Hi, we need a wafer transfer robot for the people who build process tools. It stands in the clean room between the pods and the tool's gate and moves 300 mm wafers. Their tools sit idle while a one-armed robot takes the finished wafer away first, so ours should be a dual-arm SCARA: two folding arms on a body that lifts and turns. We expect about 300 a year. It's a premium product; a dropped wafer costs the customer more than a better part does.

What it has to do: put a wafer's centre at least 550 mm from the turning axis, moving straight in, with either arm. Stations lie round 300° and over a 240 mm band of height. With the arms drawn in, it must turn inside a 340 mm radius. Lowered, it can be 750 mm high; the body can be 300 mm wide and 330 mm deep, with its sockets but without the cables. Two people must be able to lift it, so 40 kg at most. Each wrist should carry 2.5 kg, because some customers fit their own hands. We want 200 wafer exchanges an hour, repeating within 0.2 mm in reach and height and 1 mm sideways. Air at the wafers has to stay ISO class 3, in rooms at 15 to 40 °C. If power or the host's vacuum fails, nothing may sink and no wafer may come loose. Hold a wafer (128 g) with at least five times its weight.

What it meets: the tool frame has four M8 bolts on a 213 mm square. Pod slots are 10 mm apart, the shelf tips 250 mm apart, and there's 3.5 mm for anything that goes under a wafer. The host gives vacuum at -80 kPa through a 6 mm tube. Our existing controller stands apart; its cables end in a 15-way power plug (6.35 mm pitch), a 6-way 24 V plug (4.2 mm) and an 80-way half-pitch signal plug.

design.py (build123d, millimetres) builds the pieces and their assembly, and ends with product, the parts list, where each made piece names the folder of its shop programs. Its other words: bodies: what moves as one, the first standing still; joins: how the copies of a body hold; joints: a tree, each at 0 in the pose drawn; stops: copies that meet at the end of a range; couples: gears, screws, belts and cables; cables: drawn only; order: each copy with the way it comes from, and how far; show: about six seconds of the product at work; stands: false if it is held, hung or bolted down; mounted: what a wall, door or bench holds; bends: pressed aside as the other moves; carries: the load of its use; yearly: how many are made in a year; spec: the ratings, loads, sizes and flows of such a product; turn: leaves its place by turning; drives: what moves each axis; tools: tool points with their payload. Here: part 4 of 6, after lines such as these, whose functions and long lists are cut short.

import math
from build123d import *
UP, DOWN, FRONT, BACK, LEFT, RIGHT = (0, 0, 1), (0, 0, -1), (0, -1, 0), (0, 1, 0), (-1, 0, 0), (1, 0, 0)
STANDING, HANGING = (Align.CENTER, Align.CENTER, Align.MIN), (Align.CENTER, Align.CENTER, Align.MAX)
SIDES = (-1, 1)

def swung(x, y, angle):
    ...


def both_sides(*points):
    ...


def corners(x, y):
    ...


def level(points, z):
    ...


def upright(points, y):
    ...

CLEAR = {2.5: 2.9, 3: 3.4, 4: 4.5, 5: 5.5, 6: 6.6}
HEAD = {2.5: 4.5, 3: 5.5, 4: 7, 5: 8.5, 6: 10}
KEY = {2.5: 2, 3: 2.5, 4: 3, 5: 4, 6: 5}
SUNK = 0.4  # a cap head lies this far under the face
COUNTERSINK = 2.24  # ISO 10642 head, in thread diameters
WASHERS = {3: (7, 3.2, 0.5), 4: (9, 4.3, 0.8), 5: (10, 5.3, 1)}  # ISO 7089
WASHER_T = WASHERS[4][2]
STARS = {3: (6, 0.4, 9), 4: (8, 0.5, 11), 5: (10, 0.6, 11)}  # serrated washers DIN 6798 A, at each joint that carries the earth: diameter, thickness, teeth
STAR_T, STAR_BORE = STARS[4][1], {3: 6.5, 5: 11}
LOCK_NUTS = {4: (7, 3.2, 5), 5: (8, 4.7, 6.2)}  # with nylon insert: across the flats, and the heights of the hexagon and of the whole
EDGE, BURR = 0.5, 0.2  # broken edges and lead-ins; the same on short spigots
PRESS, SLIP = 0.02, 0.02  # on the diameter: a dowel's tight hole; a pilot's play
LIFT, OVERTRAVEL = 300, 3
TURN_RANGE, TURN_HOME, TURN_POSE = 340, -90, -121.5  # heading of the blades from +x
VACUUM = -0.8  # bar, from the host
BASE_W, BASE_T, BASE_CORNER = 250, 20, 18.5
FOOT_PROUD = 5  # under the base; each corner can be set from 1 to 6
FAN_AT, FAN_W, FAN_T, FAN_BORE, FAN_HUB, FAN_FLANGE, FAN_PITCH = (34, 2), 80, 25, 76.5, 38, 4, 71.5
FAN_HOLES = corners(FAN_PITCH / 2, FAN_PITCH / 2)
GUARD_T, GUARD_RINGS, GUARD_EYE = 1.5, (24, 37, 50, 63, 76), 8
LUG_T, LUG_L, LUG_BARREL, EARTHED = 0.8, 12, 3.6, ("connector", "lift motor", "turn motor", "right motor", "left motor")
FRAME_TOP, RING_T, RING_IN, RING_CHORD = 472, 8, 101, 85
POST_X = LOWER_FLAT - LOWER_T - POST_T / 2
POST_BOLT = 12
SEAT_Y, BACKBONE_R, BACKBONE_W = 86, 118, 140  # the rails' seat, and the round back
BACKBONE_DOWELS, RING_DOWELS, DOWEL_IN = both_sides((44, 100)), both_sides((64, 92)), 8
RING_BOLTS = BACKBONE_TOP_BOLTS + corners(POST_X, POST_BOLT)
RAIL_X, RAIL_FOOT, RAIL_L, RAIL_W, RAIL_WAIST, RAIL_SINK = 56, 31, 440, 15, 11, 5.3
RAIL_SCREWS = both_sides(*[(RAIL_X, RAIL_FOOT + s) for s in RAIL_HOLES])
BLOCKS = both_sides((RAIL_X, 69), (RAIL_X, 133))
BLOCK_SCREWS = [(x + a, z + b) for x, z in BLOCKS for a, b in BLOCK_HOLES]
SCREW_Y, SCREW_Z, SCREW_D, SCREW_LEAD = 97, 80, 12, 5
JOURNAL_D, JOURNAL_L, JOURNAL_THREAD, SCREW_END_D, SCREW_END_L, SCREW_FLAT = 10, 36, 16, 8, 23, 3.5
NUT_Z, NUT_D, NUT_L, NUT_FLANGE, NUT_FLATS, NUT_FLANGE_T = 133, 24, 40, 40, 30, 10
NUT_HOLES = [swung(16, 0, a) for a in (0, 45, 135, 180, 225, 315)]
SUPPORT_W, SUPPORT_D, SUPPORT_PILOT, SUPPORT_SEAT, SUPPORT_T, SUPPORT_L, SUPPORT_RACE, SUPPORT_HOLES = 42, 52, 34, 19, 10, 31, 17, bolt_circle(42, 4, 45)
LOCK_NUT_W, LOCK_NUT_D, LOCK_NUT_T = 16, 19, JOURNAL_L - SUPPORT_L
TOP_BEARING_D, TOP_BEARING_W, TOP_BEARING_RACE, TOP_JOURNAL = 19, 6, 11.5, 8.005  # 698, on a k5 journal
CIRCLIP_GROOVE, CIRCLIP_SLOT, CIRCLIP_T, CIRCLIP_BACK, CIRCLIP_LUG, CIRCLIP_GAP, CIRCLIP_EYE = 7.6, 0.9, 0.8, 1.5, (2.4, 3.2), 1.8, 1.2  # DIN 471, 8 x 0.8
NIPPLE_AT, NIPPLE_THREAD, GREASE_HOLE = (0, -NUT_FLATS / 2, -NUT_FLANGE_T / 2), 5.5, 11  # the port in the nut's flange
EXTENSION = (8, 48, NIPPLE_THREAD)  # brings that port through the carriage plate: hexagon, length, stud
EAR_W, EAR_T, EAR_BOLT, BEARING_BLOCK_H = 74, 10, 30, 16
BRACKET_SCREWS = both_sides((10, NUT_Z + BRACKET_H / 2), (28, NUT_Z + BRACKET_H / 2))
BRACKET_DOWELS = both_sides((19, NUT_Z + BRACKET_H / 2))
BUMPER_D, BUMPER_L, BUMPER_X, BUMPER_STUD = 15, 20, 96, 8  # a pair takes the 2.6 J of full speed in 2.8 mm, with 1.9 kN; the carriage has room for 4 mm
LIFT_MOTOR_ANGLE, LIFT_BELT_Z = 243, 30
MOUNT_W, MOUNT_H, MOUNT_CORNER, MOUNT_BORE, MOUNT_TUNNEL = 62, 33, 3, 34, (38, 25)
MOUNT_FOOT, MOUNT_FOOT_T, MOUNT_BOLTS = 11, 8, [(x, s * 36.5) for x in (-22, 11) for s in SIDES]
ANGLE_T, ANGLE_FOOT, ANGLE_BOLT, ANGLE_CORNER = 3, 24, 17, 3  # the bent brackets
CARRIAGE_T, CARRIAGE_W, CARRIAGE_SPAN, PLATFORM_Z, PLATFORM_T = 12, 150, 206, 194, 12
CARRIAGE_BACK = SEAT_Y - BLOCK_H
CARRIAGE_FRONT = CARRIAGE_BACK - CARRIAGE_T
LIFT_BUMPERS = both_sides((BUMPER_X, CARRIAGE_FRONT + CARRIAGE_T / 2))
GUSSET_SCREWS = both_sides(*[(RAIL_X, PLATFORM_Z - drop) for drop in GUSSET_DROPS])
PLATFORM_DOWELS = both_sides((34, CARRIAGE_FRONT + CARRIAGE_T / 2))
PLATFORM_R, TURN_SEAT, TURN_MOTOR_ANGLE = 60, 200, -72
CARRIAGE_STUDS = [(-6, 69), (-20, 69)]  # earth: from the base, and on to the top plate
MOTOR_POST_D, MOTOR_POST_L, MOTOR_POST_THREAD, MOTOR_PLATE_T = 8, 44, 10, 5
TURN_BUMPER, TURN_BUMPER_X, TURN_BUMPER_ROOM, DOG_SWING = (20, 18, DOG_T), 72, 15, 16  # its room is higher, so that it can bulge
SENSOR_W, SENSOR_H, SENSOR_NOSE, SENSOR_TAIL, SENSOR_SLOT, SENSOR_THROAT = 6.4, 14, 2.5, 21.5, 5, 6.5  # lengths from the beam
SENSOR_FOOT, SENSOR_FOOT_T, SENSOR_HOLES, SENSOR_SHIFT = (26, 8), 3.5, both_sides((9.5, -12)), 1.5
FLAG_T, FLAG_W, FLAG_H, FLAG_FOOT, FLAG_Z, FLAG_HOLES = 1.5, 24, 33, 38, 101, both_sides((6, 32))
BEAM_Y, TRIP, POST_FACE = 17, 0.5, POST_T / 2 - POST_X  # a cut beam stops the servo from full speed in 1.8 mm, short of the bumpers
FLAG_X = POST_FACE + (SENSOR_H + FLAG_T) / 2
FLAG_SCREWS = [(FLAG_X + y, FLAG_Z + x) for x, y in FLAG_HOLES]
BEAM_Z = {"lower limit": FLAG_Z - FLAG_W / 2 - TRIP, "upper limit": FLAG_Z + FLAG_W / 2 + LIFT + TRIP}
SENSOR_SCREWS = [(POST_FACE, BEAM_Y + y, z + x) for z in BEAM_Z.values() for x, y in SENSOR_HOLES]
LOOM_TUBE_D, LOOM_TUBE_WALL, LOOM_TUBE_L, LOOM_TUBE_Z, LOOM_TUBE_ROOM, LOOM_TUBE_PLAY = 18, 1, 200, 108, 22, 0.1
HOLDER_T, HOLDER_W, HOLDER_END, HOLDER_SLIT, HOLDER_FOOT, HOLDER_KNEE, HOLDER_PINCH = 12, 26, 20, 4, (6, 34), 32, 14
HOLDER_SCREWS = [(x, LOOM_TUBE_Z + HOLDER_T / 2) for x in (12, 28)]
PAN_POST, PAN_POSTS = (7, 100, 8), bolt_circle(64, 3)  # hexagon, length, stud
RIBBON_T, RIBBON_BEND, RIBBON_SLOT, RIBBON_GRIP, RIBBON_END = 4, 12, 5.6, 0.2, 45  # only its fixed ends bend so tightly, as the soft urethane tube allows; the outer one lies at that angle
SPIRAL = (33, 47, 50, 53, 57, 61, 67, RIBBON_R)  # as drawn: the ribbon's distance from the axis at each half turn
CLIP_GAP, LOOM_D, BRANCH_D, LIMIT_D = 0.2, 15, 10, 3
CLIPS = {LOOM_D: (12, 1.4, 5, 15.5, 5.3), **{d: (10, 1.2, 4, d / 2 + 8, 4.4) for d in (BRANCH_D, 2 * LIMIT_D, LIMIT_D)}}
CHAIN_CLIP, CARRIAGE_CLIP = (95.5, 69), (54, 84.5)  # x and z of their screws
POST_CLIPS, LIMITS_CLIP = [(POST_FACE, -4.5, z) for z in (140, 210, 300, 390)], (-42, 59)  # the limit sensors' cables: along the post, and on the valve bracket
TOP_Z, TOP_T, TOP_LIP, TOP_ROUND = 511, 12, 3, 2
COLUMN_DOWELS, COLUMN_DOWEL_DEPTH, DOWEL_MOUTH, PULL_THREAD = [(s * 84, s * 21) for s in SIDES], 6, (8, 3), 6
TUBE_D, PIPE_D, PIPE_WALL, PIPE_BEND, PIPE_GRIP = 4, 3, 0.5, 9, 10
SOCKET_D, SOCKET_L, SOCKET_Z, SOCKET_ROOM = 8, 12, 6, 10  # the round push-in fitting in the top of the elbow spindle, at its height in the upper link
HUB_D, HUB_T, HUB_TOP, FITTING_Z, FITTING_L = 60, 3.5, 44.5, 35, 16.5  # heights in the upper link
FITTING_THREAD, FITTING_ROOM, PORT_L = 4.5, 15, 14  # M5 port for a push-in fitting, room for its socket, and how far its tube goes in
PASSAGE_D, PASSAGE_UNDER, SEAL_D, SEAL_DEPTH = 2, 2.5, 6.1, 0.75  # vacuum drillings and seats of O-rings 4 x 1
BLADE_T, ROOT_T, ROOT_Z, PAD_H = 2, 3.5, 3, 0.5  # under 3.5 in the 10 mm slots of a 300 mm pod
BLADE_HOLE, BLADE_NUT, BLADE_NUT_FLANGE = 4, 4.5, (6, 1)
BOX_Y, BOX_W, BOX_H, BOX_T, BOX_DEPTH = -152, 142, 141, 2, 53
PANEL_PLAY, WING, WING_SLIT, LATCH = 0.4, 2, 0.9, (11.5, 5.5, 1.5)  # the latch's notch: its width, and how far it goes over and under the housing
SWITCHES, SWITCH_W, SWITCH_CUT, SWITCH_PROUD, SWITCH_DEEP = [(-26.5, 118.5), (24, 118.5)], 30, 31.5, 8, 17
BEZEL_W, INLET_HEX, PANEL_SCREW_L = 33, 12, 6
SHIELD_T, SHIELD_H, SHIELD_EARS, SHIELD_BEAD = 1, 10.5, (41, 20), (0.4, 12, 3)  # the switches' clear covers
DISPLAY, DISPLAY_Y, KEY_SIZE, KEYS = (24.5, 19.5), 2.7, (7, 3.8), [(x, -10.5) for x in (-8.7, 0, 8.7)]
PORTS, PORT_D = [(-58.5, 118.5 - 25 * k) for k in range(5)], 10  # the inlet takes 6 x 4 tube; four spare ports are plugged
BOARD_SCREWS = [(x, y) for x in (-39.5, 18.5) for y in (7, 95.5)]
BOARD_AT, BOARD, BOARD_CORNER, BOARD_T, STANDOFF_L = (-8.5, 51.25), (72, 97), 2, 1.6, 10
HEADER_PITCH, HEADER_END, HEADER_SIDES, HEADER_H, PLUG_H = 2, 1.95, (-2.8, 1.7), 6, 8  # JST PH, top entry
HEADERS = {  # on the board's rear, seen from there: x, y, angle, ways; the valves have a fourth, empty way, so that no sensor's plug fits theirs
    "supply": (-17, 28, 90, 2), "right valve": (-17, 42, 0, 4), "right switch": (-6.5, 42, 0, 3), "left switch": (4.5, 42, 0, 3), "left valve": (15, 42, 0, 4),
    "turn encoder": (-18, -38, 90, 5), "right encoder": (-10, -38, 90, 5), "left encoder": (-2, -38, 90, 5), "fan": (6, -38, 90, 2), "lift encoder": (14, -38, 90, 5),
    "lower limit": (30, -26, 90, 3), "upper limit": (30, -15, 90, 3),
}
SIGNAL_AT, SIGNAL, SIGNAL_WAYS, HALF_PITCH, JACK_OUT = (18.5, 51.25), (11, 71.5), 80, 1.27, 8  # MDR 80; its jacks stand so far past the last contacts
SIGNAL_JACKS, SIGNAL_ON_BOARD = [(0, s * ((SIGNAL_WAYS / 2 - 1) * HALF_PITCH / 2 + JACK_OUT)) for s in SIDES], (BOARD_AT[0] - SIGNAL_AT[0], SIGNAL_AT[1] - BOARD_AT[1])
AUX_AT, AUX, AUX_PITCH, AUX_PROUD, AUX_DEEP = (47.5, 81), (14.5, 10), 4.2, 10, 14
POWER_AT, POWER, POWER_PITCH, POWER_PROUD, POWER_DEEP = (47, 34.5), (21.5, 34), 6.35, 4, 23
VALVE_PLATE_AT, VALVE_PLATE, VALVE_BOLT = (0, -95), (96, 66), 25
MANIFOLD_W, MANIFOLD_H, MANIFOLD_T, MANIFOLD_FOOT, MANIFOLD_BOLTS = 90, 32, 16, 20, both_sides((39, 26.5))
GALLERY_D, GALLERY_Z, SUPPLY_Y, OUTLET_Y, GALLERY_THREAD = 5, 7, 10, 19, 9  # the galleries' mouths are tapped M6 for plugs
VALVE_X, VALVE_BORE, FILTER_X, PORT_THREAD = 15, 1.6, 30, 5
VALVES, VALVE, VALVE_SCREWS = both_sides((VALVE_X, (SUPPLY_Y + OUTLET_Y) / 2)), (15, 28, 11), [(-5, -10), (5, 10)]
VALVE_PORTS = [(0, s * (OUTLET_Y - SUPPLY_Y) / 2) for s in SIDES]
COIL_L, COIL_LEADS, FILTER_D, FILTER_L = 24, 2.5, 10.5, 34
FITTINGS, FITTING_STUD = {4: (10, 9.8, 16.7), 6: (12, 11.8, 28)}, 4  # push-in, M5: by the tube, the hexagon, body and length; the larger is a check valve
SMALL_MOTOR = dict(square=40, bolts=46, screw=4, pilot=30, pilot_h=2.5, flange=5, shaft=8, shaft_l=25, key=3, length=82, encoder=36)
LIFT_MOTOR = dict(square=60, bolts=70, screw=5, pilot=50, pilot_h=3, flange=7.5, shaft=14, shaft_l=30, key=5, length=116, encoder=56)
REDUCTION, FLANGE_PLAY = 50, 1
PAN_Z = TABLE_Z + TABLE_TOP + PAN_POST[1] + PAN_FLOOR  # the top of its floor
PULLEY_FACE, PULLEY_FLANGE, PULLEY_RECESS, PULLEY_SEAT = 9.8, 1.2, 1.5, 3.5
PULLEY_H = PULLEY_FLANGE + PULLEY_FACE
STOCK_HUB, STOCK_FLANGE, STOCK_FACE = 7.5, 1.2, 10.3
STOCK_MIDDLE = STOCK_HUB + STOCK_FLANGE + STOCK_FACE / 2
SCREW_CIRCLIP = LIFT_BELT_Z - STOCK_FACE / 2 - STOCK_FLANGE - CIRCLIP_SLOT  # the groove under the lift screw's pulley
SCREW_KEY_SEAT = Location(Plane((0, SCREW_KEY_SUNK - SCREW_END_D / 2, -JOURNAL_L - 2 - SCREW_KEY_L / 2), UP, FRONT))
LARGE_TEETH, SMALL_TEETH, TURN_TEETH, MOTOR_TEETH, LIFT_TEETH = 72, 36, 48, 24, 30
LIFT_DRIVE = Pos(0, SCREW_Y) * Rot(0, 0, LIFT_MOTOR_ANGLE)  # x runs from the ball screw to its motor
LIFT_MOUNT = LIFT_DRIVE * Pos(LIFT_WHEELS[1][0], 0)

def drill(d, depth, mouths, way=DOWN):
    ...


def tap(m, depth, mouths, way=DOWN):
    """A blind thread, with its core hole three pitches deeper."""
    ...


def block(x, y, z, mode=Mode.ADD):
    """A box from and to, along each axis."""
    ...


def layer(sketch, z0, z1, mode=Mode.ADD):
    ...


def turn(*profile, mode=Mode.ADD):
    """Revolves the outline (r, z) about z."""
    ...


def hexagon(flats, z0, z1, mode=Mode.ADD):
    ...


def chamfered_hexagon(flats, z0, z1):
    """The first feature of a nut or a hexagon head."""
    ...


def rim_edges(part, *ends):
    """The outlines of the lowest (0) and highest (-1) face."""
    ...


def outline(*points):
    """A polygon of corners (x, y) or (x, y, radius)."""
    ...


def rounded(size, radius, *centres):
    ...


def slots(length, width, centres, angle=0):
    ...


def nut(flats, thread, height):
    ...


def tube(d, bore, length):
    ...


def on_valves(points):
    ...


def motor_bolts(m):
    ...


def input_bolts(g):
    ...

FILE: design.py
def make_limit_sensor():
    """Stands on z = 0 with its beam on the z axis; the flag passes along x, and the slot opens to +y."""
    back, middle = 2 - SENSOR_TAIL, SENSOR_H / 2
    with BuildPart() as part:
        block((-SENSOR_W / 2, SENSOR_W / 2), (back, SENSOR_NOSE), (0, SENSOR_H))
        chamfer(part.edges().filter_by(Axis.X).group_by(Axis.Y)[-1], 1.5)
        block((-SENSOR_W, SENSOR_W), (-SENSOR_THROAT, SENSOR_NOSE), (middle - SENSOR_SLOT / 2, middle + SENSOR_SLOT / 2), Mode.SUBTRACT)
        with Locations((0, 0, middle)):  # the beam's windows
            Box(0.8, 2, SENSOR_SLOT + 1, mode=Mode.SUBTRACT)
        layer(rounded(SENSOR_FOOT, 2, (0, SENSOR_HOLES[0][1])), 0, SENSOR_FOOT_T)
        layer(slots(CLEAR[3] + SENSOR_SHIFT, CLEAR[3], SENSOR_HOLES), 0, SENSOR_FOOT_T, Mode.SUBTRACT)
        with Locations(Plane((0, back, middle), z_dir=FRONT)):  # the cable's sleeve
            Cylinder(LIMIT_D / 2 + 1, back + SENSOR_TAIL, align=STANDING)
        with Locations((0, SENSOR_HOLES[0][1], SENSOR_H)):  # lamp
            Cylinder(1, 0.4, align=STANDING)
    return part.part


def make_fan_frame():
    with BuildPart() as part:
        for z in (0, FAN_T - FAN_FLANGE):
            layer(rounded((FAN_W, FAN_W), 4), z, z + FAN_FLANGE)
        Cylinder(FAN_W / 2 - 0.2, FAN_T, align=STANDING)
        Hole(FAN_BORE / 2)
        Cylinder(FAN_HUB / 2, 3, align=STANDING)
        Cylinder(4, FAN_T - 8, align=STANDING)  # bearing tube
        with PolarLocations((FAN_BORE + FAN_HUB) / 4, 3, 30):
            Box((FAN_BORE - FAN_HUB) / 2 + 1, 4, 3, align=STANDING)
        with Locations(*FAN_HOLES):
            Cylinder(3.6, FAN_T, align=STANDING)
        drill(4.3, FAN_T, level(FAN_HOLES, FAN_T))
    return part.part


def make_fan_rotor():
    with BuildPart() as part:
        turn((4.05, 3.1), (FAN_HUB / 2, 3.1), (FAN_HUB / 2, FAN_T - 0.5), (0, FAN_T - 0.5), (0, FAN_T - 7.9), (4.05, FAN_T - 7.9))
        with Locations((0, 0, FAN_T / 2 + 1.5)):
            with PolarLocations((FAN_BORE + FAN_HUB) / 4 - 2, 7):
                Box((FAN_BORE - FAN_HUB) / 2, 22, 1.2, rotation=(50, 0, 0))
    return part.part


def make_fan_guard():
    """Keeps the carriage's cables out of the rotor."""
    with BuildPart() as part:
        with BuildSketch():
            for d in GUARD_RINGS[::-1]:
                Circle((d + GUARD_T) / 2)
                Circle((d - GUARD_T) / 2, mode=Mode.SUBTRACT)
            with PolarLocations(GUARD_RINGS[0] / 2, 4, 45):
                Rectangle(math.hypot(*FAN_HOLES[0]) - GUARD_RINGS[0] / 2, GUARD_T, align=(Align.MIN, Align.CENTER))
            with Locations(*FAN_HOLES):
                Circle(GUARD_EYE / 2)
        extrude(amount=GUARD_T)
        drill(CLEAR[4], GUARD_T, level(FAN_HOLES, 0), UP)
    return part.part


def make_bumper():
    """Stands on z = 0, on its bonded M5 stud."""
    with BuildPart() as part:
        turn(*shank(5, BUMPER_STUD), (2.5, 0), (BUMPER_D / 2, 0), (BUMPER_D / 2, BUMPER_L), (0, BUMPER_L))
        fillet(rim_edges(part, -1), 1)
    return part.part


def make_turn_bumper():
    with BuildPart() as part:
        Box(*TURN_BUMPER, align=STANDING)
    return part.part


# ======== Bought: panel and vacuum parts, with the panel's face on z = 0


def make_vacuum_switch():
    with BuildPart() as part:
        layer(rounded((SWITCH_W, SWITCH_W), 1.5), -SWITCH_DEEP, SWITCH_PROUD)
        chamfer(rim_edges(part, -1), EDGE)
        layer(rounded(DISPLAY, 0.5, (0, DISPLAY_Y)), SWITCH_PROUD - 1, SWITCH_PROUD, Mode.SUBTRACT)
        layer(rounded(KEY_SIZE, 1.5, *KEYS), SWITCH_PROUD - 1, SWITCH_PROUD, Mode.SUBTRACT)
        with Locations((0, 0, -SWITCH_DEEP)):  # push-in port
            Cylinder(5, 8, align=HANGING)
        drill(4, 8, [(0, 0, -SWITCH_DEEP)])
    return part.part


def make_switch_display():
    with BuildPart() as part:
        layer(rounded(DISPLAY, 0.5), -1, 0)
    return part.part


def make_switch_key():
    with BuildPart() as part:
        layer(rounded(KEY_SIZE, 1.5), -1, 1)
        fillet(rim_edges(part, -1), EDGE)
    return part.part


def barbs(half_width, length):
    """Two wedges that catch behind the panel."""
    for s in SIDES:
        wedge = outline((s * (half_width - 0.4), -BOX_T), (s * (half_width + 0.7), -BOX_T), (s * (half_width - 0.4), -BOX_T - 5))
        extrude(Plane.XZ * wedge, amount=length / 2, both=True)


def beads(mode):
    """On the inside of a switch's cover, and their grooves in the bezel."""
    r, length, height = SHIELD_BEAD
    with Locations(*[(0, s * BEZEL_W / 2, height) for s in SIDES]):
        Cylinder(r, length, rotation=(0, 90, 0), mode=mode)


def make_switch_adapter():
    with BuildPart() as part:
        layer(rounded((BEZEL_W, BEZEL_W), 2), 0, SWITCH_PROUD - 1)
        fillet(rim_edges(part, -1), 1)
        beads(Mode.SUBTRACT)
        Box(SWITCH_CUT, SWITCH_CUT, 10, align=HANGING)
        barbs(SWITCH_CUT / 2, 12)
        layer(rounded((SWITCH_W, SWITCH_W), 1.5), -SWITCH_DEEP, SWITCH_PROUD, Mode.SUBTRACT)
    return part.part


def make_switch_cover():
    width = BEZEL_W + 2 * SHIELD_T
    with BuildPart() as part:
        layer(rounded((width, width), 2 + SHIELD_T), 0, SHIELD_H)
        fillet(rim_edges(part, -1), SHIELD_T)
        layer(rounded(SHIELD_EARS, 1), 0, 1.5)
        layer(rounded((BEZEL_W, BEZEL_W), 2), 0, SHIELD_H - SHIELD_T, Mode.SUBTRACT)
        beads(Mode.ADD)
    return part.part


def housing(size, pitch, rows, proud, deep, keyed):
    """A nylon connector housing of three columns, which snaps in by its two wings. keyed: column and row, from the middle, of the cavities with a square side."""
    r = 0.38 * pitch
    with BuildPart() as part:
        layer(rounded(size, 0.8), -deep, proud)
        block((-size[0] / 2 - WING, size[0] / 2 + WING), (-3, 3), (-8, 3))
        barbs(size[0] / 2 + WING, 6)
        for s in SIDES:
            block((s * size[0] / 2, s * (size[0] / 2 + WING_SLIT)), (-3, 3), (-6, 3), Mode.SUBTRACT)
        with Locations(*[(0, s * (size[1] / 2 - 0.2 * pitch), 0) for s in SIDES]):  # stops on the panel's face
            Box(size[0] + 2 * WING, 0.4 * pitch, 1.5, align=STANDING)
        block((-2, 2), (0, size[1] / 2 + 1.5), (0, 4))  # catch for the plug's latch
        with BuildSketch(Plane.XY.offset(proud)):
            with GridLocations(pitch, pitch, 3, rows):
                Circle(r)
            with Locations(*[(column * pitch, row * pitch + r / 2) for column, row in keyed]):
                Rectangle(2 * r + 0.1, r + 0.1)
            with GridLocations(pitch, pitch, 3, rows):  # the contacts stand in the cavities
                Circle(0.16 * pitch, mode=Mode.SUBTRACT)
        extrude(amount=-9, mode=Mode.SUBTRACT)
        with Locations((0, 0, proud)):
            with GridLocations(pitch, pitch, 3, rows):
                Hole(0.3 * pitch, 3)
    return part.part


def make_power_connector():
    with BuildPart() as part:
        add(housing(POWER, POWER_PITCH, 5, POWER_PROUD, POWER_DEEP, both_sides((1, 2))))
        block((-1.5, 1.5), (-POWER[1] / 2 - LATCH[2], -POWER[1] / 2), (0, 2))  # lower rib
        with BuildSketch(Plane.XY.offset(POWER_PROUD)):  # cored between the cavities
            with GridLocations(POWER_PITCH, POWER_PITCH, 2, 4):
                RegularPolygon(1.1, 4)
        extrude(amount=-POWER_PROUD, mode=Mode.SUBTRACT)
    return part.part


def make_auxiliary_connector():
    return housing(AUX, AUX_PITCH, 2, AUX_PROUD, AUX_DEEP, [(0, 0.5), *both_sides((1, -0.5))])


def make_signal_connector():
    """Stands on the board, and fills the slot in the panel."""
    face, jacks = STANDOFF_L + BOX_T, SIGNAL_JACKS
    with BuildPart() as part:
        Box(*SIGNAL, face - 2, align=STANDING)
        layer(rounded((SIGNAL[0] - 1, SIGNAL[1] - 14), 2), 0, face + 1)
        layer(rounded((SIGNAL[0] - 4, SIGNAL[1] - 17), 1), face - 4, face + 1, Mode.SUBTRACT)
        Box(3, SIGNAL[1] - 21, face + 0.5, align=STANDING)  # contact tongue
        with BuildSketch():
            with Locations(*jacks):
                RegularPolygon(2.7, 6)
        extrude(amount=face + 0.5)
        drill(2.5, 5, level(jacks, face + 0.5))
    return part.part


def make_vacuum_inlet():
    """Bulkhead union, push-in for 6 x 4 tube at both ends."""
    with BuildPart() as part:
        chamfered_hexagon(INLET_HEX, -BOX_T - 4, -BOX_T)
        turn((0, -19), (4.3, -19), (4.3, -16), (PORT_D / 2, -16), (PORT_D / 2, 7), (3.6, 7), (3.6, 8.5), (4.3, 8.5), (4.3, 10), (0, 10))
        Hole(2)
        drill(6, 13, [(0, 0, 10)])
        drill(6, 13, [(0, 0, -19)], UP)
    return part.part


def make_inlet_nut():
    return nut(INLET_HEX, PORT_D, 3)


def make_hole_plug():
    r = PORT_D / 2
    with BuildPart() as part:
        turn((0, 1.2), (r, 1.1), (r + 1.4, 0.7), (r + 1.4, 0), (r - 0.05, 0), (r - 0.05, -BOX_T), (r + 0.35, -BOX_T - 0.1), (r - 0.55, -9), (r - 1.1, -9), (r - 1.1, 0), (0, 0))
        with Locations((0, 0, -0.8)):
            with PolarLocations(r, 4):
                Box(r, 1.4, 9, align=HANGING, mode=Mode.SUBTRACT)
    return part.part


def make_standoff():
    with BuildPart() as part:
        with BuildSketch():
            RegularPolygon(2.5, 6, major_radius=False, rotation=30)
        extrude(amount=STANDOFF_L)
        Hole(1.25)
    return part.part


def make_vacuum_valve():
    """Lies on the manifold's two O-rings. A pulse on one lead joins blade and supply, a pulse on the other vents the blade."""
    width, length, height = VALVE
    with BuildPart() as part:
        layer(rounded((width, length), 1), 0, height)
        extrude(Plane.XZ.offset(1 - length / 2) * rounded((width, width), 2, (0, width / 2)), amount=-COIL_L - 1)
        drill(CLEAR[2.5], height, level(VALVE_SCREWS, 0), UP)
        drill(PASSAGE_D, height / 2, level(VALVE_PORTS, 0), UP)
        with Locations((0, -4, height)):  # silencer
            Cylinder(3, 2, align=STANDING)
        with Locations((0, 4, height)):  # button to work it by hand
            Cylinder(1.5, 1, align=STANDING)
    return part.part


def push_in(tube_d, flats, body, length):
    """A straight fitting with an M5 stud under z = 0, and a release collar."""
    r, neck = body / 2, tube_d / 2 + 1.2
    with BuildPart() as part:
        chamfered_hexagon(flats, 0, 4)
        turn((0, -FITTING_STUD), (2.5, -FITTING_STUD), (2.5, 4), (r, 4), (r, length - 2), (neck, length - 2), (neck, length - 1), (r, length - 1), (r, length), (0, length))
        Hole(1.25)
        drill(tube_d, PORT_L, [(0, 0, length)])
    return part.part


def make_fitting(tube_d):
    return push_in(tube_d, *FITTINGS[tube_d])


def make_vacuum_filter():
    return push_in(TUBE_D, FITTINGS[TUBE_D][0], FILTER_D, FILTER_L)


def make_rotary_fitting():
    flats, body, _ = FITTINGS[TUBE_D]
    with BuildPart() as part:
        add(push_in(PIPE_D + 0.1, flats, body, FITTING_L))
        turn((body / 2 - 1, 5), (body, 5), (body, 5.5), (body / 2 - 1, 5.5), mode=Mode.SUBTRACT)
    return part.part


def make_pipe_socket():
    """A round push-in fitting, screwed in by the hexagon in its bore."""
    r, neck = SOCKET_D / 2, PIPE_D / 2 + 1.2
    with BuildPart() as part:
        turn(*shank(5, FITTING_STUD), (2.5, 0), (r, 0), (r, SOCKET_L - 2), (neck, SOCKET_L - 2), (neck, SOCKET_L - 1), (r, SOCKET_L - 1), (r, SOCKET_L), (0, SOCKET_L))
        hexagon(PASSAGE_D, -FITTING_STUD, SOCKET_L, Mode.SUBTRACT)
        drill(PIPE_D, PIPE_GRIP, [(0, 0, SOCKET_L)])
    return part.part


def make_ring_terminal():
    with BuildPart() as part:
        Cylinder(4, LUG_T, align=STANDING)
        block((-LUG_BARREL / 3, LUG_BARREL / 3), (-LUG_L + 1, 0), (0, LUG_T))
        with Locations(Plane((0, -LUG_L, LUG_BARREL / 2 + 0.1), z_dir=BACK)):
            Cylinder(LUG_BARREL / 2, 5, align=STANDING)
            Cylinder(LUG_BARREL / 2 - LUG_T, 5, align=STANDING, mode=Mode.SUBTRACT)
        Hole(4.3 / 2)
    return part.part


def make_header(ways):
    """A board header with its plug in it; the origin is in the middle of the row of pins."""
    half, (front, back) = (ways - 1) * HEADER_PITCH / 2 + HEADER_END, HEADER_SIDES
    with BuildPart() as part:
        block((-half, half), (front, back), (0, HEADER_H))
        block((EDGE - half, half - EDGE), (front + EDGE, back - EDGE), (HEADER_H, PLUG_H))
        block((-half, half), (front, back), (PLUG_H - 0.8, PLUG_H))  # the plug's grip
        with Locations((0, 0, PLUG_H)):
            with GridLocations(HEADER_PITCH, 0, ways, 1):
                Box(1.4, 1.6, 2, align=HANGING, mode=Mode.SUBTRACT)
    return part.part


def make_p_clip(d):
    """Lies on z = 0; the bundle runs along y, and the screw stands on the +x side."""
    width, t, _, reach, hole = CLIPS[d]
    r, bend, middle, leg, end = (d + t) / 2, 1 + t / 2, d / 2 + t, 1.5 * t + CLIP_GAP, reach + width / 2
    fall = math.degrees(math.asin((middle - leg - bend) / (r + bend)))
    knee = swung(r + bend, 0, fall)[0]
    with BuildPart() as part:
        with BuildLine(Plane.XZ) as path:
            Line((end, t / 2), (0, t / 2))
            CenterArc((0, middle), r, -90, -270 - fall)
            CenterArc((knee, leg + bend), bend, 180 - fall, 90 + fall)
            Line((knee, leg), (end, leg))
        with BuildSketch(Plane((end, 0, t / 2), BACK, LEFT)):
            Rectangle(width, t)
        sweep(path=path.line)
        drill(hole, d, [(reach, 0, 0)], UP)
        fillet(part.edges().filter_by(Axis.Z).group_by(Axis.X)[-1], 0.4 * width)
    return part.part


def hexagon_post(m, flats, length, stud):
    with BuildPart() as part:
        chamfered_hexagon(flats, 0, length)
        turn(*shank(m, stud), (m / 2, 0), (0, 0))
        tap(m, stud + 2, [(0, 0, length)])
    return part.part


def make_pan_post():
    return hexagon_post(4, *PAN_POST)


def make_o_ring():
    with BuildPart() as part:
        Torus(2.5, 0.5)
    return part.part


# ======== Bought: fasteners


def shank(m, length):
    return (0, -length), (0.38 * m, -length), (m / 2, 0.12 * m - length)


def make_cap_screw(m, length):
    with BuildPart() as part:
        turn(*shank(m, length), (m / 2, 0), (HEAD[m] / 2, 0), (HEAD[m] / 2, 0.9 * m), (HEAD[m] / 2 - 0.08 * m, m), (0, m))
        hexagon(KEY[m], 0.45 * m, m, Mode.SUBTRACT)
    return part.part


def countersunk_blank(m, length):
    turn(*shank(m, length), (m / 2, (1 - COUNTERSINK) * m / 2), (COUNTERSINK * m / 2, 0), (0, 0))


def make_countersunk_screw(m, length):
    with BuildPart() as part:
        countersunk_blank(m, length)
        hexagon(0.6 * m, -0.44 * m, 0, Mode.SUBTRACT)
    return part.part


def make_panel_screw():
    wing = outline((-1.45, 0), (-0.5, -1.5), (0.5, -1.5), (1.45, 0))  # cross recess H1
    with BuildPart() as part:
        countersunk_blank(2.5, PANEL_SCREW_L)
        for plane in (Plane.XZ, Plane.YZ):
            extrude(plane * wing, amount=0.3, both=True, mode=Mode.SUBTRACT)
    return part.part


def make_button_screw(m, length):
    with BuildPart() as part:
        with BuildSketch(Plane.XZ):
            with BuildLine():
                Polyline((0.39 * m, 0.55 * m), (0, 0.55 * m), *shank(m, length), (m / 2, 0), (0.95 * m, 0), (0.95 * m, 0.08 * m))
                ThreePointArc((0.95 * m, 0.08 * m), (0.72 * m, 0.37 * m), (0.39 * m, 0.55 * m))
            make_face()
        revolve(axis=Axis.Z)
        hexagon(KEY[m] - 0.5, 0.22 * m, m, Mode.SUBTRACT)
    return part.part


def make_set_screw(m, length):
    with BuildPart() as part:
        turn(*shank(m, length), (m / 2, 0), (0, 0))
        hexagon(m / 2, -0.4 * length, 0, Mode.SUBTRACT)
    return part.part


def make_dowel(d, length):
    with BuildPart() as part:
        Cylinder(d / 2, length, align=STANDING)
        chamfer(rim_edges(part, 0, -1), d / 10)
    return part.part


def make_head_dowel():
    """Ends flush with the top plate, and is drawn by its thread."""
    length = COLUMN_DOWEL_DEPTH + TOP_T
    with BuildPart() as part:
        add(make_dowel(6, length))
        tap(4, PULL_THREAD, [(0, 0, length)])
    return part.part


def make_washer(m):
    return tube(*WASHERS[m])


def make_lock_nut(m):
    flats, height, top = LOCK_NUTS[m]
    crown = 0.45 * flats
    with BuildPart() as part:
        chamfered_hexagon(flats, 0, height)
        turn((0, height), (crown, height), (crown, top - EDGE), (crown - EDGE, top), (0, top))
        Hole(m / 2)
    return part.part


def make_blade_nut():
    """Its knurled shank is pressed in from below, until the flange lies flush."""
    (flange, t), shank_r = BLADE_NUT_FLANGE, BLADE_NUT / 2 + PRESS
    with BuildPart() as part:
        turn((1.5, 0), (flange / 2, 0), (flange / 2, t), (shank_r, t), (shank_r, ROOT_Z - 0.1), (1.5, ROOT_Z - 0.1))
    return part.part


def make_bearing_nut():
    """Square, and locked by a set screw that presses a copper pad on the thread."""
    with BuildPart() as part:
        add(tube(LOCK_NUT_D, JOURNAL_D, LOCK_NUT_T))
        chamfer(rim_edges(part, 0, -1), EDGE)
        Box(LOCK_NUT_W, LOCK_NUT_W, LOCK_NUT_T, align=STANDING, rotation=(0, 0, 45), mode=Mode.INTERSECT)
        drill(3, EDGE, [(LOCK_NUT_D / 2, 0, LOCK_NUT_T / 2)], LEFT)
        with BuildSketch(Plane((LOCK_NUT_D / 2, 0, LOCK_NUT_T / 2), z_dir=LEFT)):
            RegularPolygon(0.75, 6, major_radius=False)
        extrude(amount=2, mode=Mode.SUBTRACT)
    return part.part


def make_circlip():
    inner, (wide, high) = CIRCLIP_GROOVE / 2, CIRCLIP_LUG
    across = (CIRCLIP_GAP + wide) / 2
    with BuildPart() as part:
        with BuildSketch() as ring:
            with Locations((0, 0.2 * CIRCLIP_BACK)):
                Circle(inner + 0.8 * CIRCLIP_BACK)
            with Locations(*both_sides((across, -0.6 * inner))):
                Rectangle(wide, inner + high, align=(Align.CENTER, Align.MAX))
            Circle(inner + high, mode=Mode.INTERSECT)
            Circle(inner, mode=Mode.SUBTRACT)
            Rectangle(CIRCLIP_GAP, inner + high, align=(Align.CENTER, Align.MAX), mode=Mode.SUBTRACT)
            fillet(ring.vertices(), BURR)
            with Locations(*both_sides((across, -math.sqrt((inner + high - CIRCLIP_EYE) ** 2 - across**2)))):
                Circle(CIRCLIP_EYE / 2, mode=Mode.SUBTRACT)
        extrude(amount=CIRCLIP_T)
    return part.part


def make_serrated_washer(m):
    """Its teeth bite through the anodising; drawn pressed flat."""
    d, t, teeth = STARS[m]
    with BuildPart() as part:
        add(tube(d, WASHERS[m][1], t))
        with PolarLocations(d / 2, teeth):
            Box(d / 4, 0.3, t, align=STANDING, mode=Mode.SUBTRACT)
    return part.part


# ======== Layout: where each copy lies, what it moves with, and the order in which it goes on

PLACES, LUGS, BODIES, JOINS, JOINTS, COUPLES, DRIVES, STOPS, BENDS, TOOLS, FLOWS = {}, {}, {"frame": []}, [], [], [], [], [], [], [], []
STANCE = Pos(0, 0, FOOT_PROUD)  # heights count from the base's underside, and the robot stands on its levelling screws
FLIP = Rot(180, 0, 0)
HEADING = Rot(0, 0, TURN_POSE)
PANEL = Location(Plane.XZ.offset(-BOX_Y)) * Pos(0, BASE_T)
BOARD_TOP = Pos(*BOARD_AT, -BOX_T - STANDOFF_L - BOARD_T) * Rot(0, 180, 0)  # on the panel
MANIFOLD = Pos(*VALVE_PLATE_AT, BASE_T + MANIFOLD_FOOT) * Location(Plane.XZ.offset(ANGLE_T))
TURN_DRIVE = Rot(0, 0, TURN_MOTOR_ANGLE)
PAN = HEADING * Pos(0, 0, PAN_Z)
REEL = PAN * Rot(0, 0, RIBBON_END - 180 * (len(SPIRAL) - 1))  # the spiral starts on x
NAMES = {-1: "left", 1: "right"}


def facing(points, way):
    return [Location(Plane(point, z_dir=way)) for point in points]


def spots(points, z):
    return [Pos(x, y, z) for x, y in points]


def point_in(frame, *point):
    return [round(v, 4) for v in (frame * Pos(*point)).position]


def way_in(frame, way):
    return [round(v, 6) for v in (frame * Pos(*way)).position - frame.position]


class Group:
    """Pieces in their order of assembly. Places and ways are given in the group's frame."""

    def __init__(self, name, body, frame=Location()):
        self.name, self.body, self.frame, self.steps = name, body, frame, []

    def place(self, piece, *places, body=None):
        known = PLACES.setdefault(piece, [])
        copies = [f"{piece}-{len(known) + k + 1}" for k in range(len(places))]
        known += [self.frame * place for place in places]
        BODIES.setdefault(body or self.body, []).extend(copies)
        return copies

    def step(self, copies, way=UP, travel=150):
        self.steps.append({"put": copies, "from": way_in(self.frame, way), "travel": travel} if self.steps else {"put": copies})
        return copies

    def put(self, piece, *places, way=UP, travel=150, body=None, join=None):
        copies = self.step(self.place(piece, *places or [Location()], body=body), way, travel)
        JOINS.extend([copy, *join] for copy in copies if join)
        return copies[0] if len(copies) == 1 else copies

    def unit(self, place, parts, way=UP, travel=150):
        """The parts of one bought unit, each with its body."""
        return self.step([self.place(piece, place, body=body)[0] for piece, body in parts.items()], way, travel)

    def screws(self, size, seats, way=UP, kind="Cap", body=None, travel=50):
        return self.put(f"{kind} screw {size}", *facing(seats, way), way=way, travel=travel, body=body)

    def dowels(self, d, length, mouths, host, way=UP, depth=DOWEL_IN, body=None):
        """Pressed so deep into the host's holes."""
        return self.put(f"Dowel {d}x{length}", *[place * Pos(0, 0, -depth) for place in facing(mouths, way)], way=way, travel=30, body=body, join=(host, "press"))

    def earthed_screws(self, m, length, seats, way=UP, body=None):
        """Each with a serrated washer under its head."""
        self.put(f"Serrated washer M{m}", *[place * Pos(0, 0, -STARS[m][1]) for place in facing(seats, way)], way=way, travel=20, body=body)
        self.screws(f"M{m}x{length}", seats, way, body=body)

    def nuts(self, m, seats, way):
        self.put(f"Lock nut M{m}", *facing(seats, way), way=way, travel=20)

    def clamp(self, d, screw, way, side, body=None, length=12):
        """A P-clip with washer and screw on a face that looks that way; the bundle lies to that side of the screw."""
        (_, t, m, reach, _), place = CLIPS[d], Location(Plane(screw, -Vector(side), way))
        self.put(f"Cable clamp {d}", place * Pos(-reach, 0), way=way, travel=20, body=body)
        self.put(f"Washer M{m}", place * Pos(0, 0, 2 * t + CLIP_GAP), way=way, travel=20, body=body)
        self.screws(f"M{m}x{length}", [point_in(place, 0, 0, 2 * t + CLIP_GAP + WASHERS[m][2])], way, body=body, travel=20)

    def earth(self, name, stud, way, side, body=None, screw=("M4x10", "Cap")):
        """A ring terminal on a screw of its own, on a face that looks that way; its core leaves to that side."""
        place, (size, kind) = Location(Plane(stud, Vector(way).cross(Vector(side)), way)), screw
        self.put("Serrated washer", place, way=way, travel=20, body=body)
        self.put("Ring terminal", place * Pos(0, 0, STAR_T), way=way, travel=20, body=body)
        self.screws(size, [point_in(place, 0, 0, STAR_T + LUG_T)], way, kind, body, 20)
        LUGS[name] = body or self.body, self.frame * place * Pos(0, 0, STAR_T)

    def by_way_of(self, *moves, **more):
        """The last copies come in by several moves, given from their place outward."""
        self.steps[-1] = {"put": self.steps[-1]["put"], "path": [way_in(self.frame, move) for move in moves], **more}

    def at(self, body, frame):
        """Goes on with the same steps, on another body and in its frame."""
        group = Group(self.name, body, frame)
        group.steps = self.steps
        return group

    def thread(self, piece, place):
        self.steps.append({"put": self.place(piece, place), "in_place": "threaded"})
        return self.steps[-1]["put"][0]

    def take(self, group, way=UP, travel=150):
        self.steps += [{"group": group.name, "steps": group.steps}]
        self.step([f"@{group.name}"], way, travel)


def hinge(name, on, moves, frame, way=UP, **more):
    JOINTS.append({"name": name, "type": "hinge", "on": on, "moves": moves, "at": point_in(STANCE * frame), "axis": list(way), **more})


def flow(inlet, outlet, clear):
    FLOWS.append({"of": "air", "bar": VACUUM, "in": point_in(STANCE, *inlet), "out": point_in(STANCE, *outlet), "bore": clear})


def set_pulley(group, piece, place, tip, length, body, way):
    """A bought pulley, and its set screw, whose tip lies so far from the axis."""
    pulley = group.put(piece, place, way=way, body=body)
    group.screws(f"M4x{length}", [point_in(place, tip + length, 0, STOCK_HUB / 2)], way_in(place, RIGHT), "Set", body)
    return pulley


def motor_posts(group, posts, under, top):
    group.put("Motor post", *spots(posts, under - MOTOR_POST_L), way=DOWN)
    group.screws("M4x16", level(posts, top - 4 - SUNK))


def servo_drive(group, name, plate, frame, posts, case, shaft, under, belt_z):
    """A 100 W motor on its plate, which hangs on posts from the face at that height. Gives case, shaft and pulley."""
    low = under - MOTOR_POST_L
    face, posts = Pos(0, 0, low - MOTOR_PLATE_T), [point_in(frame, *post)[:2] for post in posts]
    motor = Group(f"{name} motor", group.body, group.frame)
    motor.put(plate, face * frame)
    parts = motor.step(motor.place("Servo case", face * case) + motor.place("Servo shaft", face * shaft, body=f"{name} rotor"), DOWN)
    motor.screws("M4x10", [point_in(face * case, *bolt, -SMALL_MOTOR["flange"]) for bolt in motor_bolts(SMALL_MOTOR)], DOWN, travel=100)
    pulley = set_pulley(motor, "Motor pulley", shaft * Pos(0, 0, belt_z - STOCK_MIDDLE), SMALL_MOTOR["shaft"] / 2, 4, f"{name} rotor", UP)
    group.take(motor, DOWN)
    group.put("Washer M4", *spots(posts, low - MOTOR_PLATE_T - WASHER_T), way=DOWN)
    group.screws("M4x12", level(posts, low - MOTOR_PLATE_T - WASHER_T), DOWN, travel=100)
    hinge(f"{name} rotor", group.body, f"{name} rotor", group.frame * face * shaft)
    return *parts, pulley


def input_pulley(group, name, piece, frame, reducer):
    """Gives the pulley on the input of a reducer that stands in that frame, and the height of its belt."""
    low = frame * Pos(0, 0, PULLEY_RECESS - reducer["end"] - PULLEY_H)
    pulley = group.put(piece, low, way=DOWN, body=f"{name} input")
    group.screws("M3x10", [point_in(low, *bolt, PULLEY_SEAT) for bolt in input_bolts(reducer)], DOWN, body=f"{name} input")
    hinge(f"{name} input", group.body, f"{name} input", group.frame * frame)
    return pulley, low.position.Z + PULLEY_FLANGE + PULLEY_FACE / 2


def geared(name, motor, pulley, teeth, belt, reducer, sense=1, **rating):
    """Motor, belt and strain wave reducer, whose output turns against its input; sense is -1 where the joint's axis points down."""
    COUPLES.append({"follows": f"{name} input", "drive": name, "ratio": -sense * REDUCTION, "between": [reducer[2], reducer[1]], "unit": True})
    COUPLES.append({"follows": f"{name} rotor", "drive": f"{name} input", "between": [motor[2], pulley], "belt": belt, "ratio": teeth / MOTOR_TEETH})
    DRIVES.append({"joint": name, "by": list(motor[:2]), **rating, "brake": False})


# ---- Lift


def ball_screw_group():
    g, spun = Group("ball screw", "frame", Pos(0, SCREW_Y)), Rot(0, 0, LIFT_MOTOR_ANGLE)
    g.step(g.place("Ball screw", Pos(0, 0, SCREW_Z) * spun, body="lift screw") + g.place("Ball nut", Pos(0, 0, NUT_Z), body="carriage"))
    _, inner = g.unit(Pos(0, 0, FRAME_TOP), {"Top bearing outer": "frame", "Top bearing inner": "lift screw"})  # pressed on while the screw's bare lower end can stand on the anvil
    JOINS.append([inner, "Ball screw-1", "press"])
    g.put("Circlip", Pos(0, 0, FRAME_TOP + TOP_BEARING_W + CIRCLIP_SLOT - CIRCLIP_T), travel=20, body="lift screw", join=("Ball screw-1", "snap"))
    g.put("Nut bracket", Pos(0, 0, NUT_Z), travel=400, body="carriage")
    g.screws("M4x20", level(NUT_HOLES, NUT_Z - NUT_FLANGE_T), DOWN, body="carriage", travel=150)
    support = Group("screw support", "frame", g.frame * Pos(0, 0, SCREW_Z))
    support.put("Bearing block", Pos(0, 0, -SUPPORT_SEAT))
    support.unit(Location(), {"Screw support housing": "frame", "Screw support inner": "lift screw"}, DOWN)
    support.screws("M4x20", level(SUPPORT_HOLES, -SUPPORT_SEAT - SUPPORT_T), DOWN)
    g.take(support, DOWN)
    g.put("Bearing nut", Pos(0, 0, SCREW_Z - JOURNAL_L), way=DOWN, body="lift screw")
    g.put("Screw key", Pos(0, 0, SCREW_Z) * spun * SCREW_KEY_SEAT, way=way_in(spun, FRONT), travel=50, body="lift screw")
    set_pulley(g, "Lift screw pulley", spun * Pos(0, 0, LIFT_BELT_Z + STOCK_MIDDLE) * FLIP, SCREW_FLAT, 6, "lift screw", DOWN)
    g.put("Circlip", Pos(0, 0, SCREW_CIRCLIP), way=DOWN, travel=20, body="lift screw", join=("Ball screw-1", "snap"))
    return g


def backbone_group():
    g = Group("backbone", "frame")
    backbone = g.put("Backbone", Pos(0, 0, BASE_T))
    g.dowels(4, 16, level(RING_DOWELS, FRAME_TOP), backbone)
    g.put("Guide rail", *[Location(Plane((x, SEAT_Y, z), UP, FRONT)) for x, z in both_sides((RAIL_X, RAIL_FOOT))], way=FRONT)
    g.screws("M4x16", upright(RAIL_SCREWS, SEAT_Y - RAIL_W + RAIL_SINK), FRONT)
    g.put("Guide block", *[Location(Plane((x, SEAT_Y, z), UP if z > FLAG_Z else DOWN, FRONT)) for x, z in BLOCKS], travel=RAIL_L + 20, body="carriage")
    g.take(ball_screw_group(), FRONT)
    g.screws("M6x20", upright(both_sides((EAR_BOLT, SCREW_Z - SUPPORT_SEAT + BEARING_BLOCK_H / 2)), SEAT_Y - EAR_T), FRONT)
    JOINTS.append({"name": "lift", "type": "slide", "on": "frame", "moves": "carriage", "at": point_in(STANCE, RAIL_X, SEAT_Y - RAIL_W / 2, BLOCKS[0][1]), "axis": list(UP), "range": [-OVERTRAVEL, LIFT + OVERTRAVEL]})
    hinge("lift screw", "frame", "lift screw", Pos(0, SCREW_Y, SCREW_Z))
    COUPLES.append({"follows": "lift screw", "drive": "lift", "ratio": -360 / SCREW_LEAD, "between": ["Ball screw-1", "Ball nut-1"], "unit": True})
    return g

def lift_stop(group, z, way, at):
    bumpers = group.put("Bumper", *facing(level(LIFT_BUMPERS, z), way), way=way, travel=30)
    STOPS.append({"joint": "lift", "at": at, "between": ["Carriage plate-1", bumpers[0]]})


def fit_lift_motor(robot):
    g, face = Group("lift motor", "frame", LIFT_MOUNT), Pos(0, 0, BASE_T + MOUNT_H)
    g.put("Lift motor mount", Pos(0, 0, BASE_T))
    motor = g.step(g.place("Lift motor case", face * Rot(0, 180, 0)) + g.place("Lift motor shaft", face * FLIP, body="lift rotor"))
    g.screws("M5x16", level(motor_bolts(LIFT_MOTOR), BASE_T + MOUNT_H + LIFT_MOTOR["flange"]), travel=150)
    pulley = set_pulley(g, "Lift motor pulley", Pos(0, 0, LIFT_BELT_Z + STOCK_MIDDLE) * FLIP, LIFT_MOTOR["shaft"] / 2, 5, "lift rotor", DOWN)
    robot.take(g, travel=500)
    belt = robot.thread("Lift belt", LIFT_DRIVE * Pos(0, 0, LIFT_BELT_Z))
    for s in SIDES:  # these come in past the motor's sockets
        foot, moves = [point_in(LIFT_MOUNT, x, y)[:2] for x, y in MOUNT_BOLTS if s * y > 0], ([0, 0, 20], way_in(LIFT_MOUNT, (0, s * MOUNT_FOOT, 0)), [0, 0, 500])
        robot.put("Washer M4", *spots(foot, BASE_T + MOUNT_FOOT_T))
        robot.by_way_of(*moves)
        robot.screws("M4x16", level(foot, BASE_T + MOUNT_FOOT_T + WASHER_T))
        robot.by_way_of(*moves)
    hinge("lift rotor", "frame", "lift rotor", LIFT_MOUNT * face)
    COUPLES.append({"follows": "lift rotor", "drive": "lift screw", "between": [pulley, "Lift screw pulley-1"], "belt": belt, "ratio": 1})
    DRIVES.append({"joint": "lift", "by": motor, "rated": 700, "peak": 2000, "speed": 250, "brake": True})  # 0.64 N m at 3000 rpm on a 5 mm lead


def fit_posts_and_ring(robot):
    g = Group("sensor post", "frame")
    g.put("Sensor post", Rot(0, 0, 180) * Pos(POST_X, 0, BASE_T))
    g.put("Limit sensor", *[Location(Plane((POST_FACE, BEAM_Y, z), DOWN, RIGHT)) for z in BEAM_Z.values()], way=RIGHT)
    g.put("Washer M3", *facing([(x + SENSOR_FOOT_T, y, z) for x, y, z in SENSOR_SCREWS], RIGHT), way=RIGHT)
    g.screws("M3x10", [(x + SENSOR_FOOT_T + WASHERS[3][2], y, z) for x, y, z in SENSOR_SCREWS], RIGHT)
    for screw in POST_CLIPS:
        g.clamp(LIMIT_D, screw, RIGHT, FRONT, length=10)
    robot.take(g, travel=500)
    robot.put("Cover post", Pos(POST_X, 0, BASE_T), travel=500)
    robot.earthed_screws(5, 25, level(corners(POST_X, POST_BOLT), 5 + SUNK), DOWN)
    ring = Group("top ring", "frame", Pos(0, 0, FRAME_TOP))
    ring.put("Top ring")
    lift_stop(ring, 0, DOWN, LIFT + OVERTRAVEL)
    robot.take(ring)
    robot.screws("M4x12", level(RING_BOLTS, FRAME_TOP + RING_T - 4 - SUNK))


# ---- Fan, valves and connector box


def fit_fan(robot):
    fan = robot.unit(Pos(*FAN_AT, BASE_T), {"Fan frame": "frame", "Fan rotor": "fan"}, travel=500)
    robot.put("Fan guard", Pos(*FAN_AT, BASE_T + FAN_T), travel=500)
    robot.screws("M4x35", [(FAN_AT[0] + x, FAN_AT[1] + y, BASE_T + FAN_T + GUARD_T) for x, y in FAN_HOLES])
    hinge("fan", "frame", "fan", Pos(*FAN_AT, BASE_T + FAN_T / 2))
    DRIVES.append({"joint": "fan", "by": fan, "rated": 0.005, "peak": 0.01, "speed": 44400, "brake": False})


def valve_group():
    """Plugs and fittings go in with thread sealant."""
    manifold, seat, stud = Group("manifold", "frame", MANIFOLD), MANIFOLD_T - PASSAGE_D, MANIFOLD_H - PORT_THREAD
    manifold.put("Vacuum manifold")
    for s in SIDES:
        manifold.screws("M6x6", [(s * (MANIFOLD_W / 2 - EDGE), y, GALLERY_Z) for y in (SUPPLY_Y, OUTLET_Y)], (s, 0, 0), "Set")
        flow(point_in(MANIFOLD, s * VALVE_X, SUPPLY_Y, seat), point_in(MANIFOLD, 0, stud, GALLERY_Z), VALVE_BORE)
        flow(point_in(MANIFOLD, s * FILTER_X, stud, GALLERY_Z), point_in(MANIFOLD, s * VALVE_X, OUTLET_Y, seat), VALVE_BORE)
    for piece, places in (("Check valve", [0]), ("Switch fitting", [-VALVE_X, VALVE_X]), ("Vacuum filter", [-FILTER_X, FILTER_X])):
        manifold.put(piece, *facing([(x, MANIFOLD_H, GALLERY_Z) for x in places], BACK), way=BACK, travel=50)
    manifold.put("O-ring", *spots(on_valves(VALVE_PORTS), MANIFOLD_T - SEAL_DEPTH / 2))
    manifold.put("Vacuum valve", *spots(VALVES, MANIFOLD_T))
    manifold.screws("M2.5x16", level(on_valves(VALVE_SCREWS), MANIFOLD_T + VALVE[2]))
    g = Group("valves", "frame")
    g.put("Valve bracket", Pos(*VALVE_PLATE_AT, BASE_T))
    clip = Vector(LIMITS_CLIP[0], VALVE_PLATE_AT[1], BASE_T + LIMITS_CLIP[1])
    g.clamp(2 * LIMIT_D, clip, BACK, LEFT)
    g.nuts(4, [clip + ANGLE_T * Vector(FRONT)], FRONT)
    g.take(manifold, FRONT)
    g.screws("M4x25", [point_in(MANIFOLD, *bolt, MANIFOLD_T) for bolt in MANIFOLD_BOLTS], FRONT)
    g.nuts(4, [point_in(MANIFOLD, *bolt, -ANGLE_T) for bolt in MANIFOLD_BOLTS], BACK)
    return g


def connector_box_group():
    g, board_face = Group("connector box", "frame", PANEL), -BOX_T - STANDOFF_L
    box = g.put("Connector box")
    for piece, z, way in (("Box floor", BASE_T, FRONT), ("Box roof", BASE_T + BOX_H - BOX_T, BACK)):  # TIG-welded from outside, ground flush and polished
        g.put(piece, PANEL.inverse() * Pos(0, 0, z), way=way, join=(box, "weld"))
    for at in SWITCHES:
        adapter, front = g.put("Switch adapter", Pos(at), join=(box, "snap")), Pos(*at, SWITCH_PROUD)
        switch = g.step(g.place("Vacuum switch", Pos(at)) + g.place("Switch display", front * Pos(0, DISPLAY_Y))
                        + g.place("Switch set key", front * Pos(KEYS[0])) + g.place("Switch key", *[front * Pos(key) for key in KEYS[1:]]))
        JOINS.append([switch[0], adapter, "clamp"])
        g.put("Switch cover", Pos(at), join=(adapter, "snap"))
    g.put("Vacuum inlet", Pos(PORTS[0]), way=DOWN)
    g.put("Inlet nut", Pos(PORTS[0]))
    g.put("Hole plug", *spots(PORTS[1:], 0), join=(box, "snap"))
    g.put("Power connector", Pos(POWER_AT), join=(box, "snap"))
    g.put("Auxiliary connector", Pos(AUX_AT), join=(box, "snap"))
    board = Group("interface board", "frame", PANEL)
    card = board.put("Interface board", BOARD_TOP * Pos(0, 0, -BOARD_T))
    for x, y, angle, ways in HEADERS.values():
        board.put(f"Board connector {ways} way", BOARD_TOP * Pos(x, y) * Rot(0, 0, angle), way=DOWN, join=(card, "solder"))
    board.put("Signal connector", Pos(*SIGNAL_AT, board_face), join=(card, "solder"))
    board.put("Standoff", *spots(BOARD_SCREWS, board_face))
    board.screws("M2.5x5", level(BOARD_SCREWS, board_face - BOARD_T), DOWN)
    g.take(board, DOWN)
    g.put("Panel screw", *spots(BOARD_SCREWS, 0), travel=50)
    return g


# ---- Carriage, column, head and covers


def fit_carriage(robot):
    g = Group("carriage", "carriage")
    g.dowels(4, 16, level(PLATFORM_DOWELS, PLATFORM_Z), g.put("Carriage plate", Location(Plane.XZ.offset(-CARRIAGE_BACK))))
    g.put("Gusset", *spots(both_sides((RAIL_X, CARRIAGE_FRONT)), PLATFORM_Z), way=FRONT)
    g.put("Tube holder", Pos(0, 0, LOOM_TUBE_Z), way=FRONT)
    g.screws("M4x25", [(HOLDER_W / 2, -HOLDER_PINCH, LOOM_TUBE_Z + HOLDER_T / 2)], RIGHT, travel=30)
    g.screws("M4x16", upright(GUSSET_SCREWS + HOLDER_SCREWS, CARRIAGE_BACK - 4 - SUNK), BACK)
    g.put("Limit flag", Location(Plane((FLAG_X, CARRIAGE_FRONT, FLAG_Z), DOWN, FRONT)), way=FRONT)
    g.screws("M3x8", upright(FLAG_SCREWS, CARRIAGE_FRONT - FLAG_T), FRONT)
    for name, stud, side in zip(("carriage in", "carriage out"), upright(CARRIAGE_STUDS, CARRIAGE_FRONT), (RIGHT, UP)):
        g.earth(name, stud, FRONT, side)
    robot.take(g, travel=500)
    robot.screws("M4x12", upright(BLOCK_SCREWS, CARRIAGE_FRONT + 4 + SUNK), FRONT, body="carriage", travel=30)
    robot.screws("M5x16", upright(BRACKET_SCREWS, CARRIAGE_FRONT + 5 + SUNK), FRONT, body="carriage")
    robot.dowels(4, 20, upright(BRACKET_DOWELS, CARRIAGE_BACK), "Nut bracket-1", FRONT, body="carriage")
    robot.clamp(LOOM_D, *upright([CARRIAGE_CLIP], CARRIAGE_FRONT), FRONT, DOWN, "carriage")
    port = Location(Plane(Vector(NIPPLE_AT) + (0, SCREW_Y, NUT_Z), LEFT, FRONT))
    robot.put("Grease extension", port, way=FRONT, travel=60, body="carriage")
    robot.put("Grease nipple", port * Pos(0, 0, EXTENSION[1]), way=FRONT, travel=20, body="carriage")
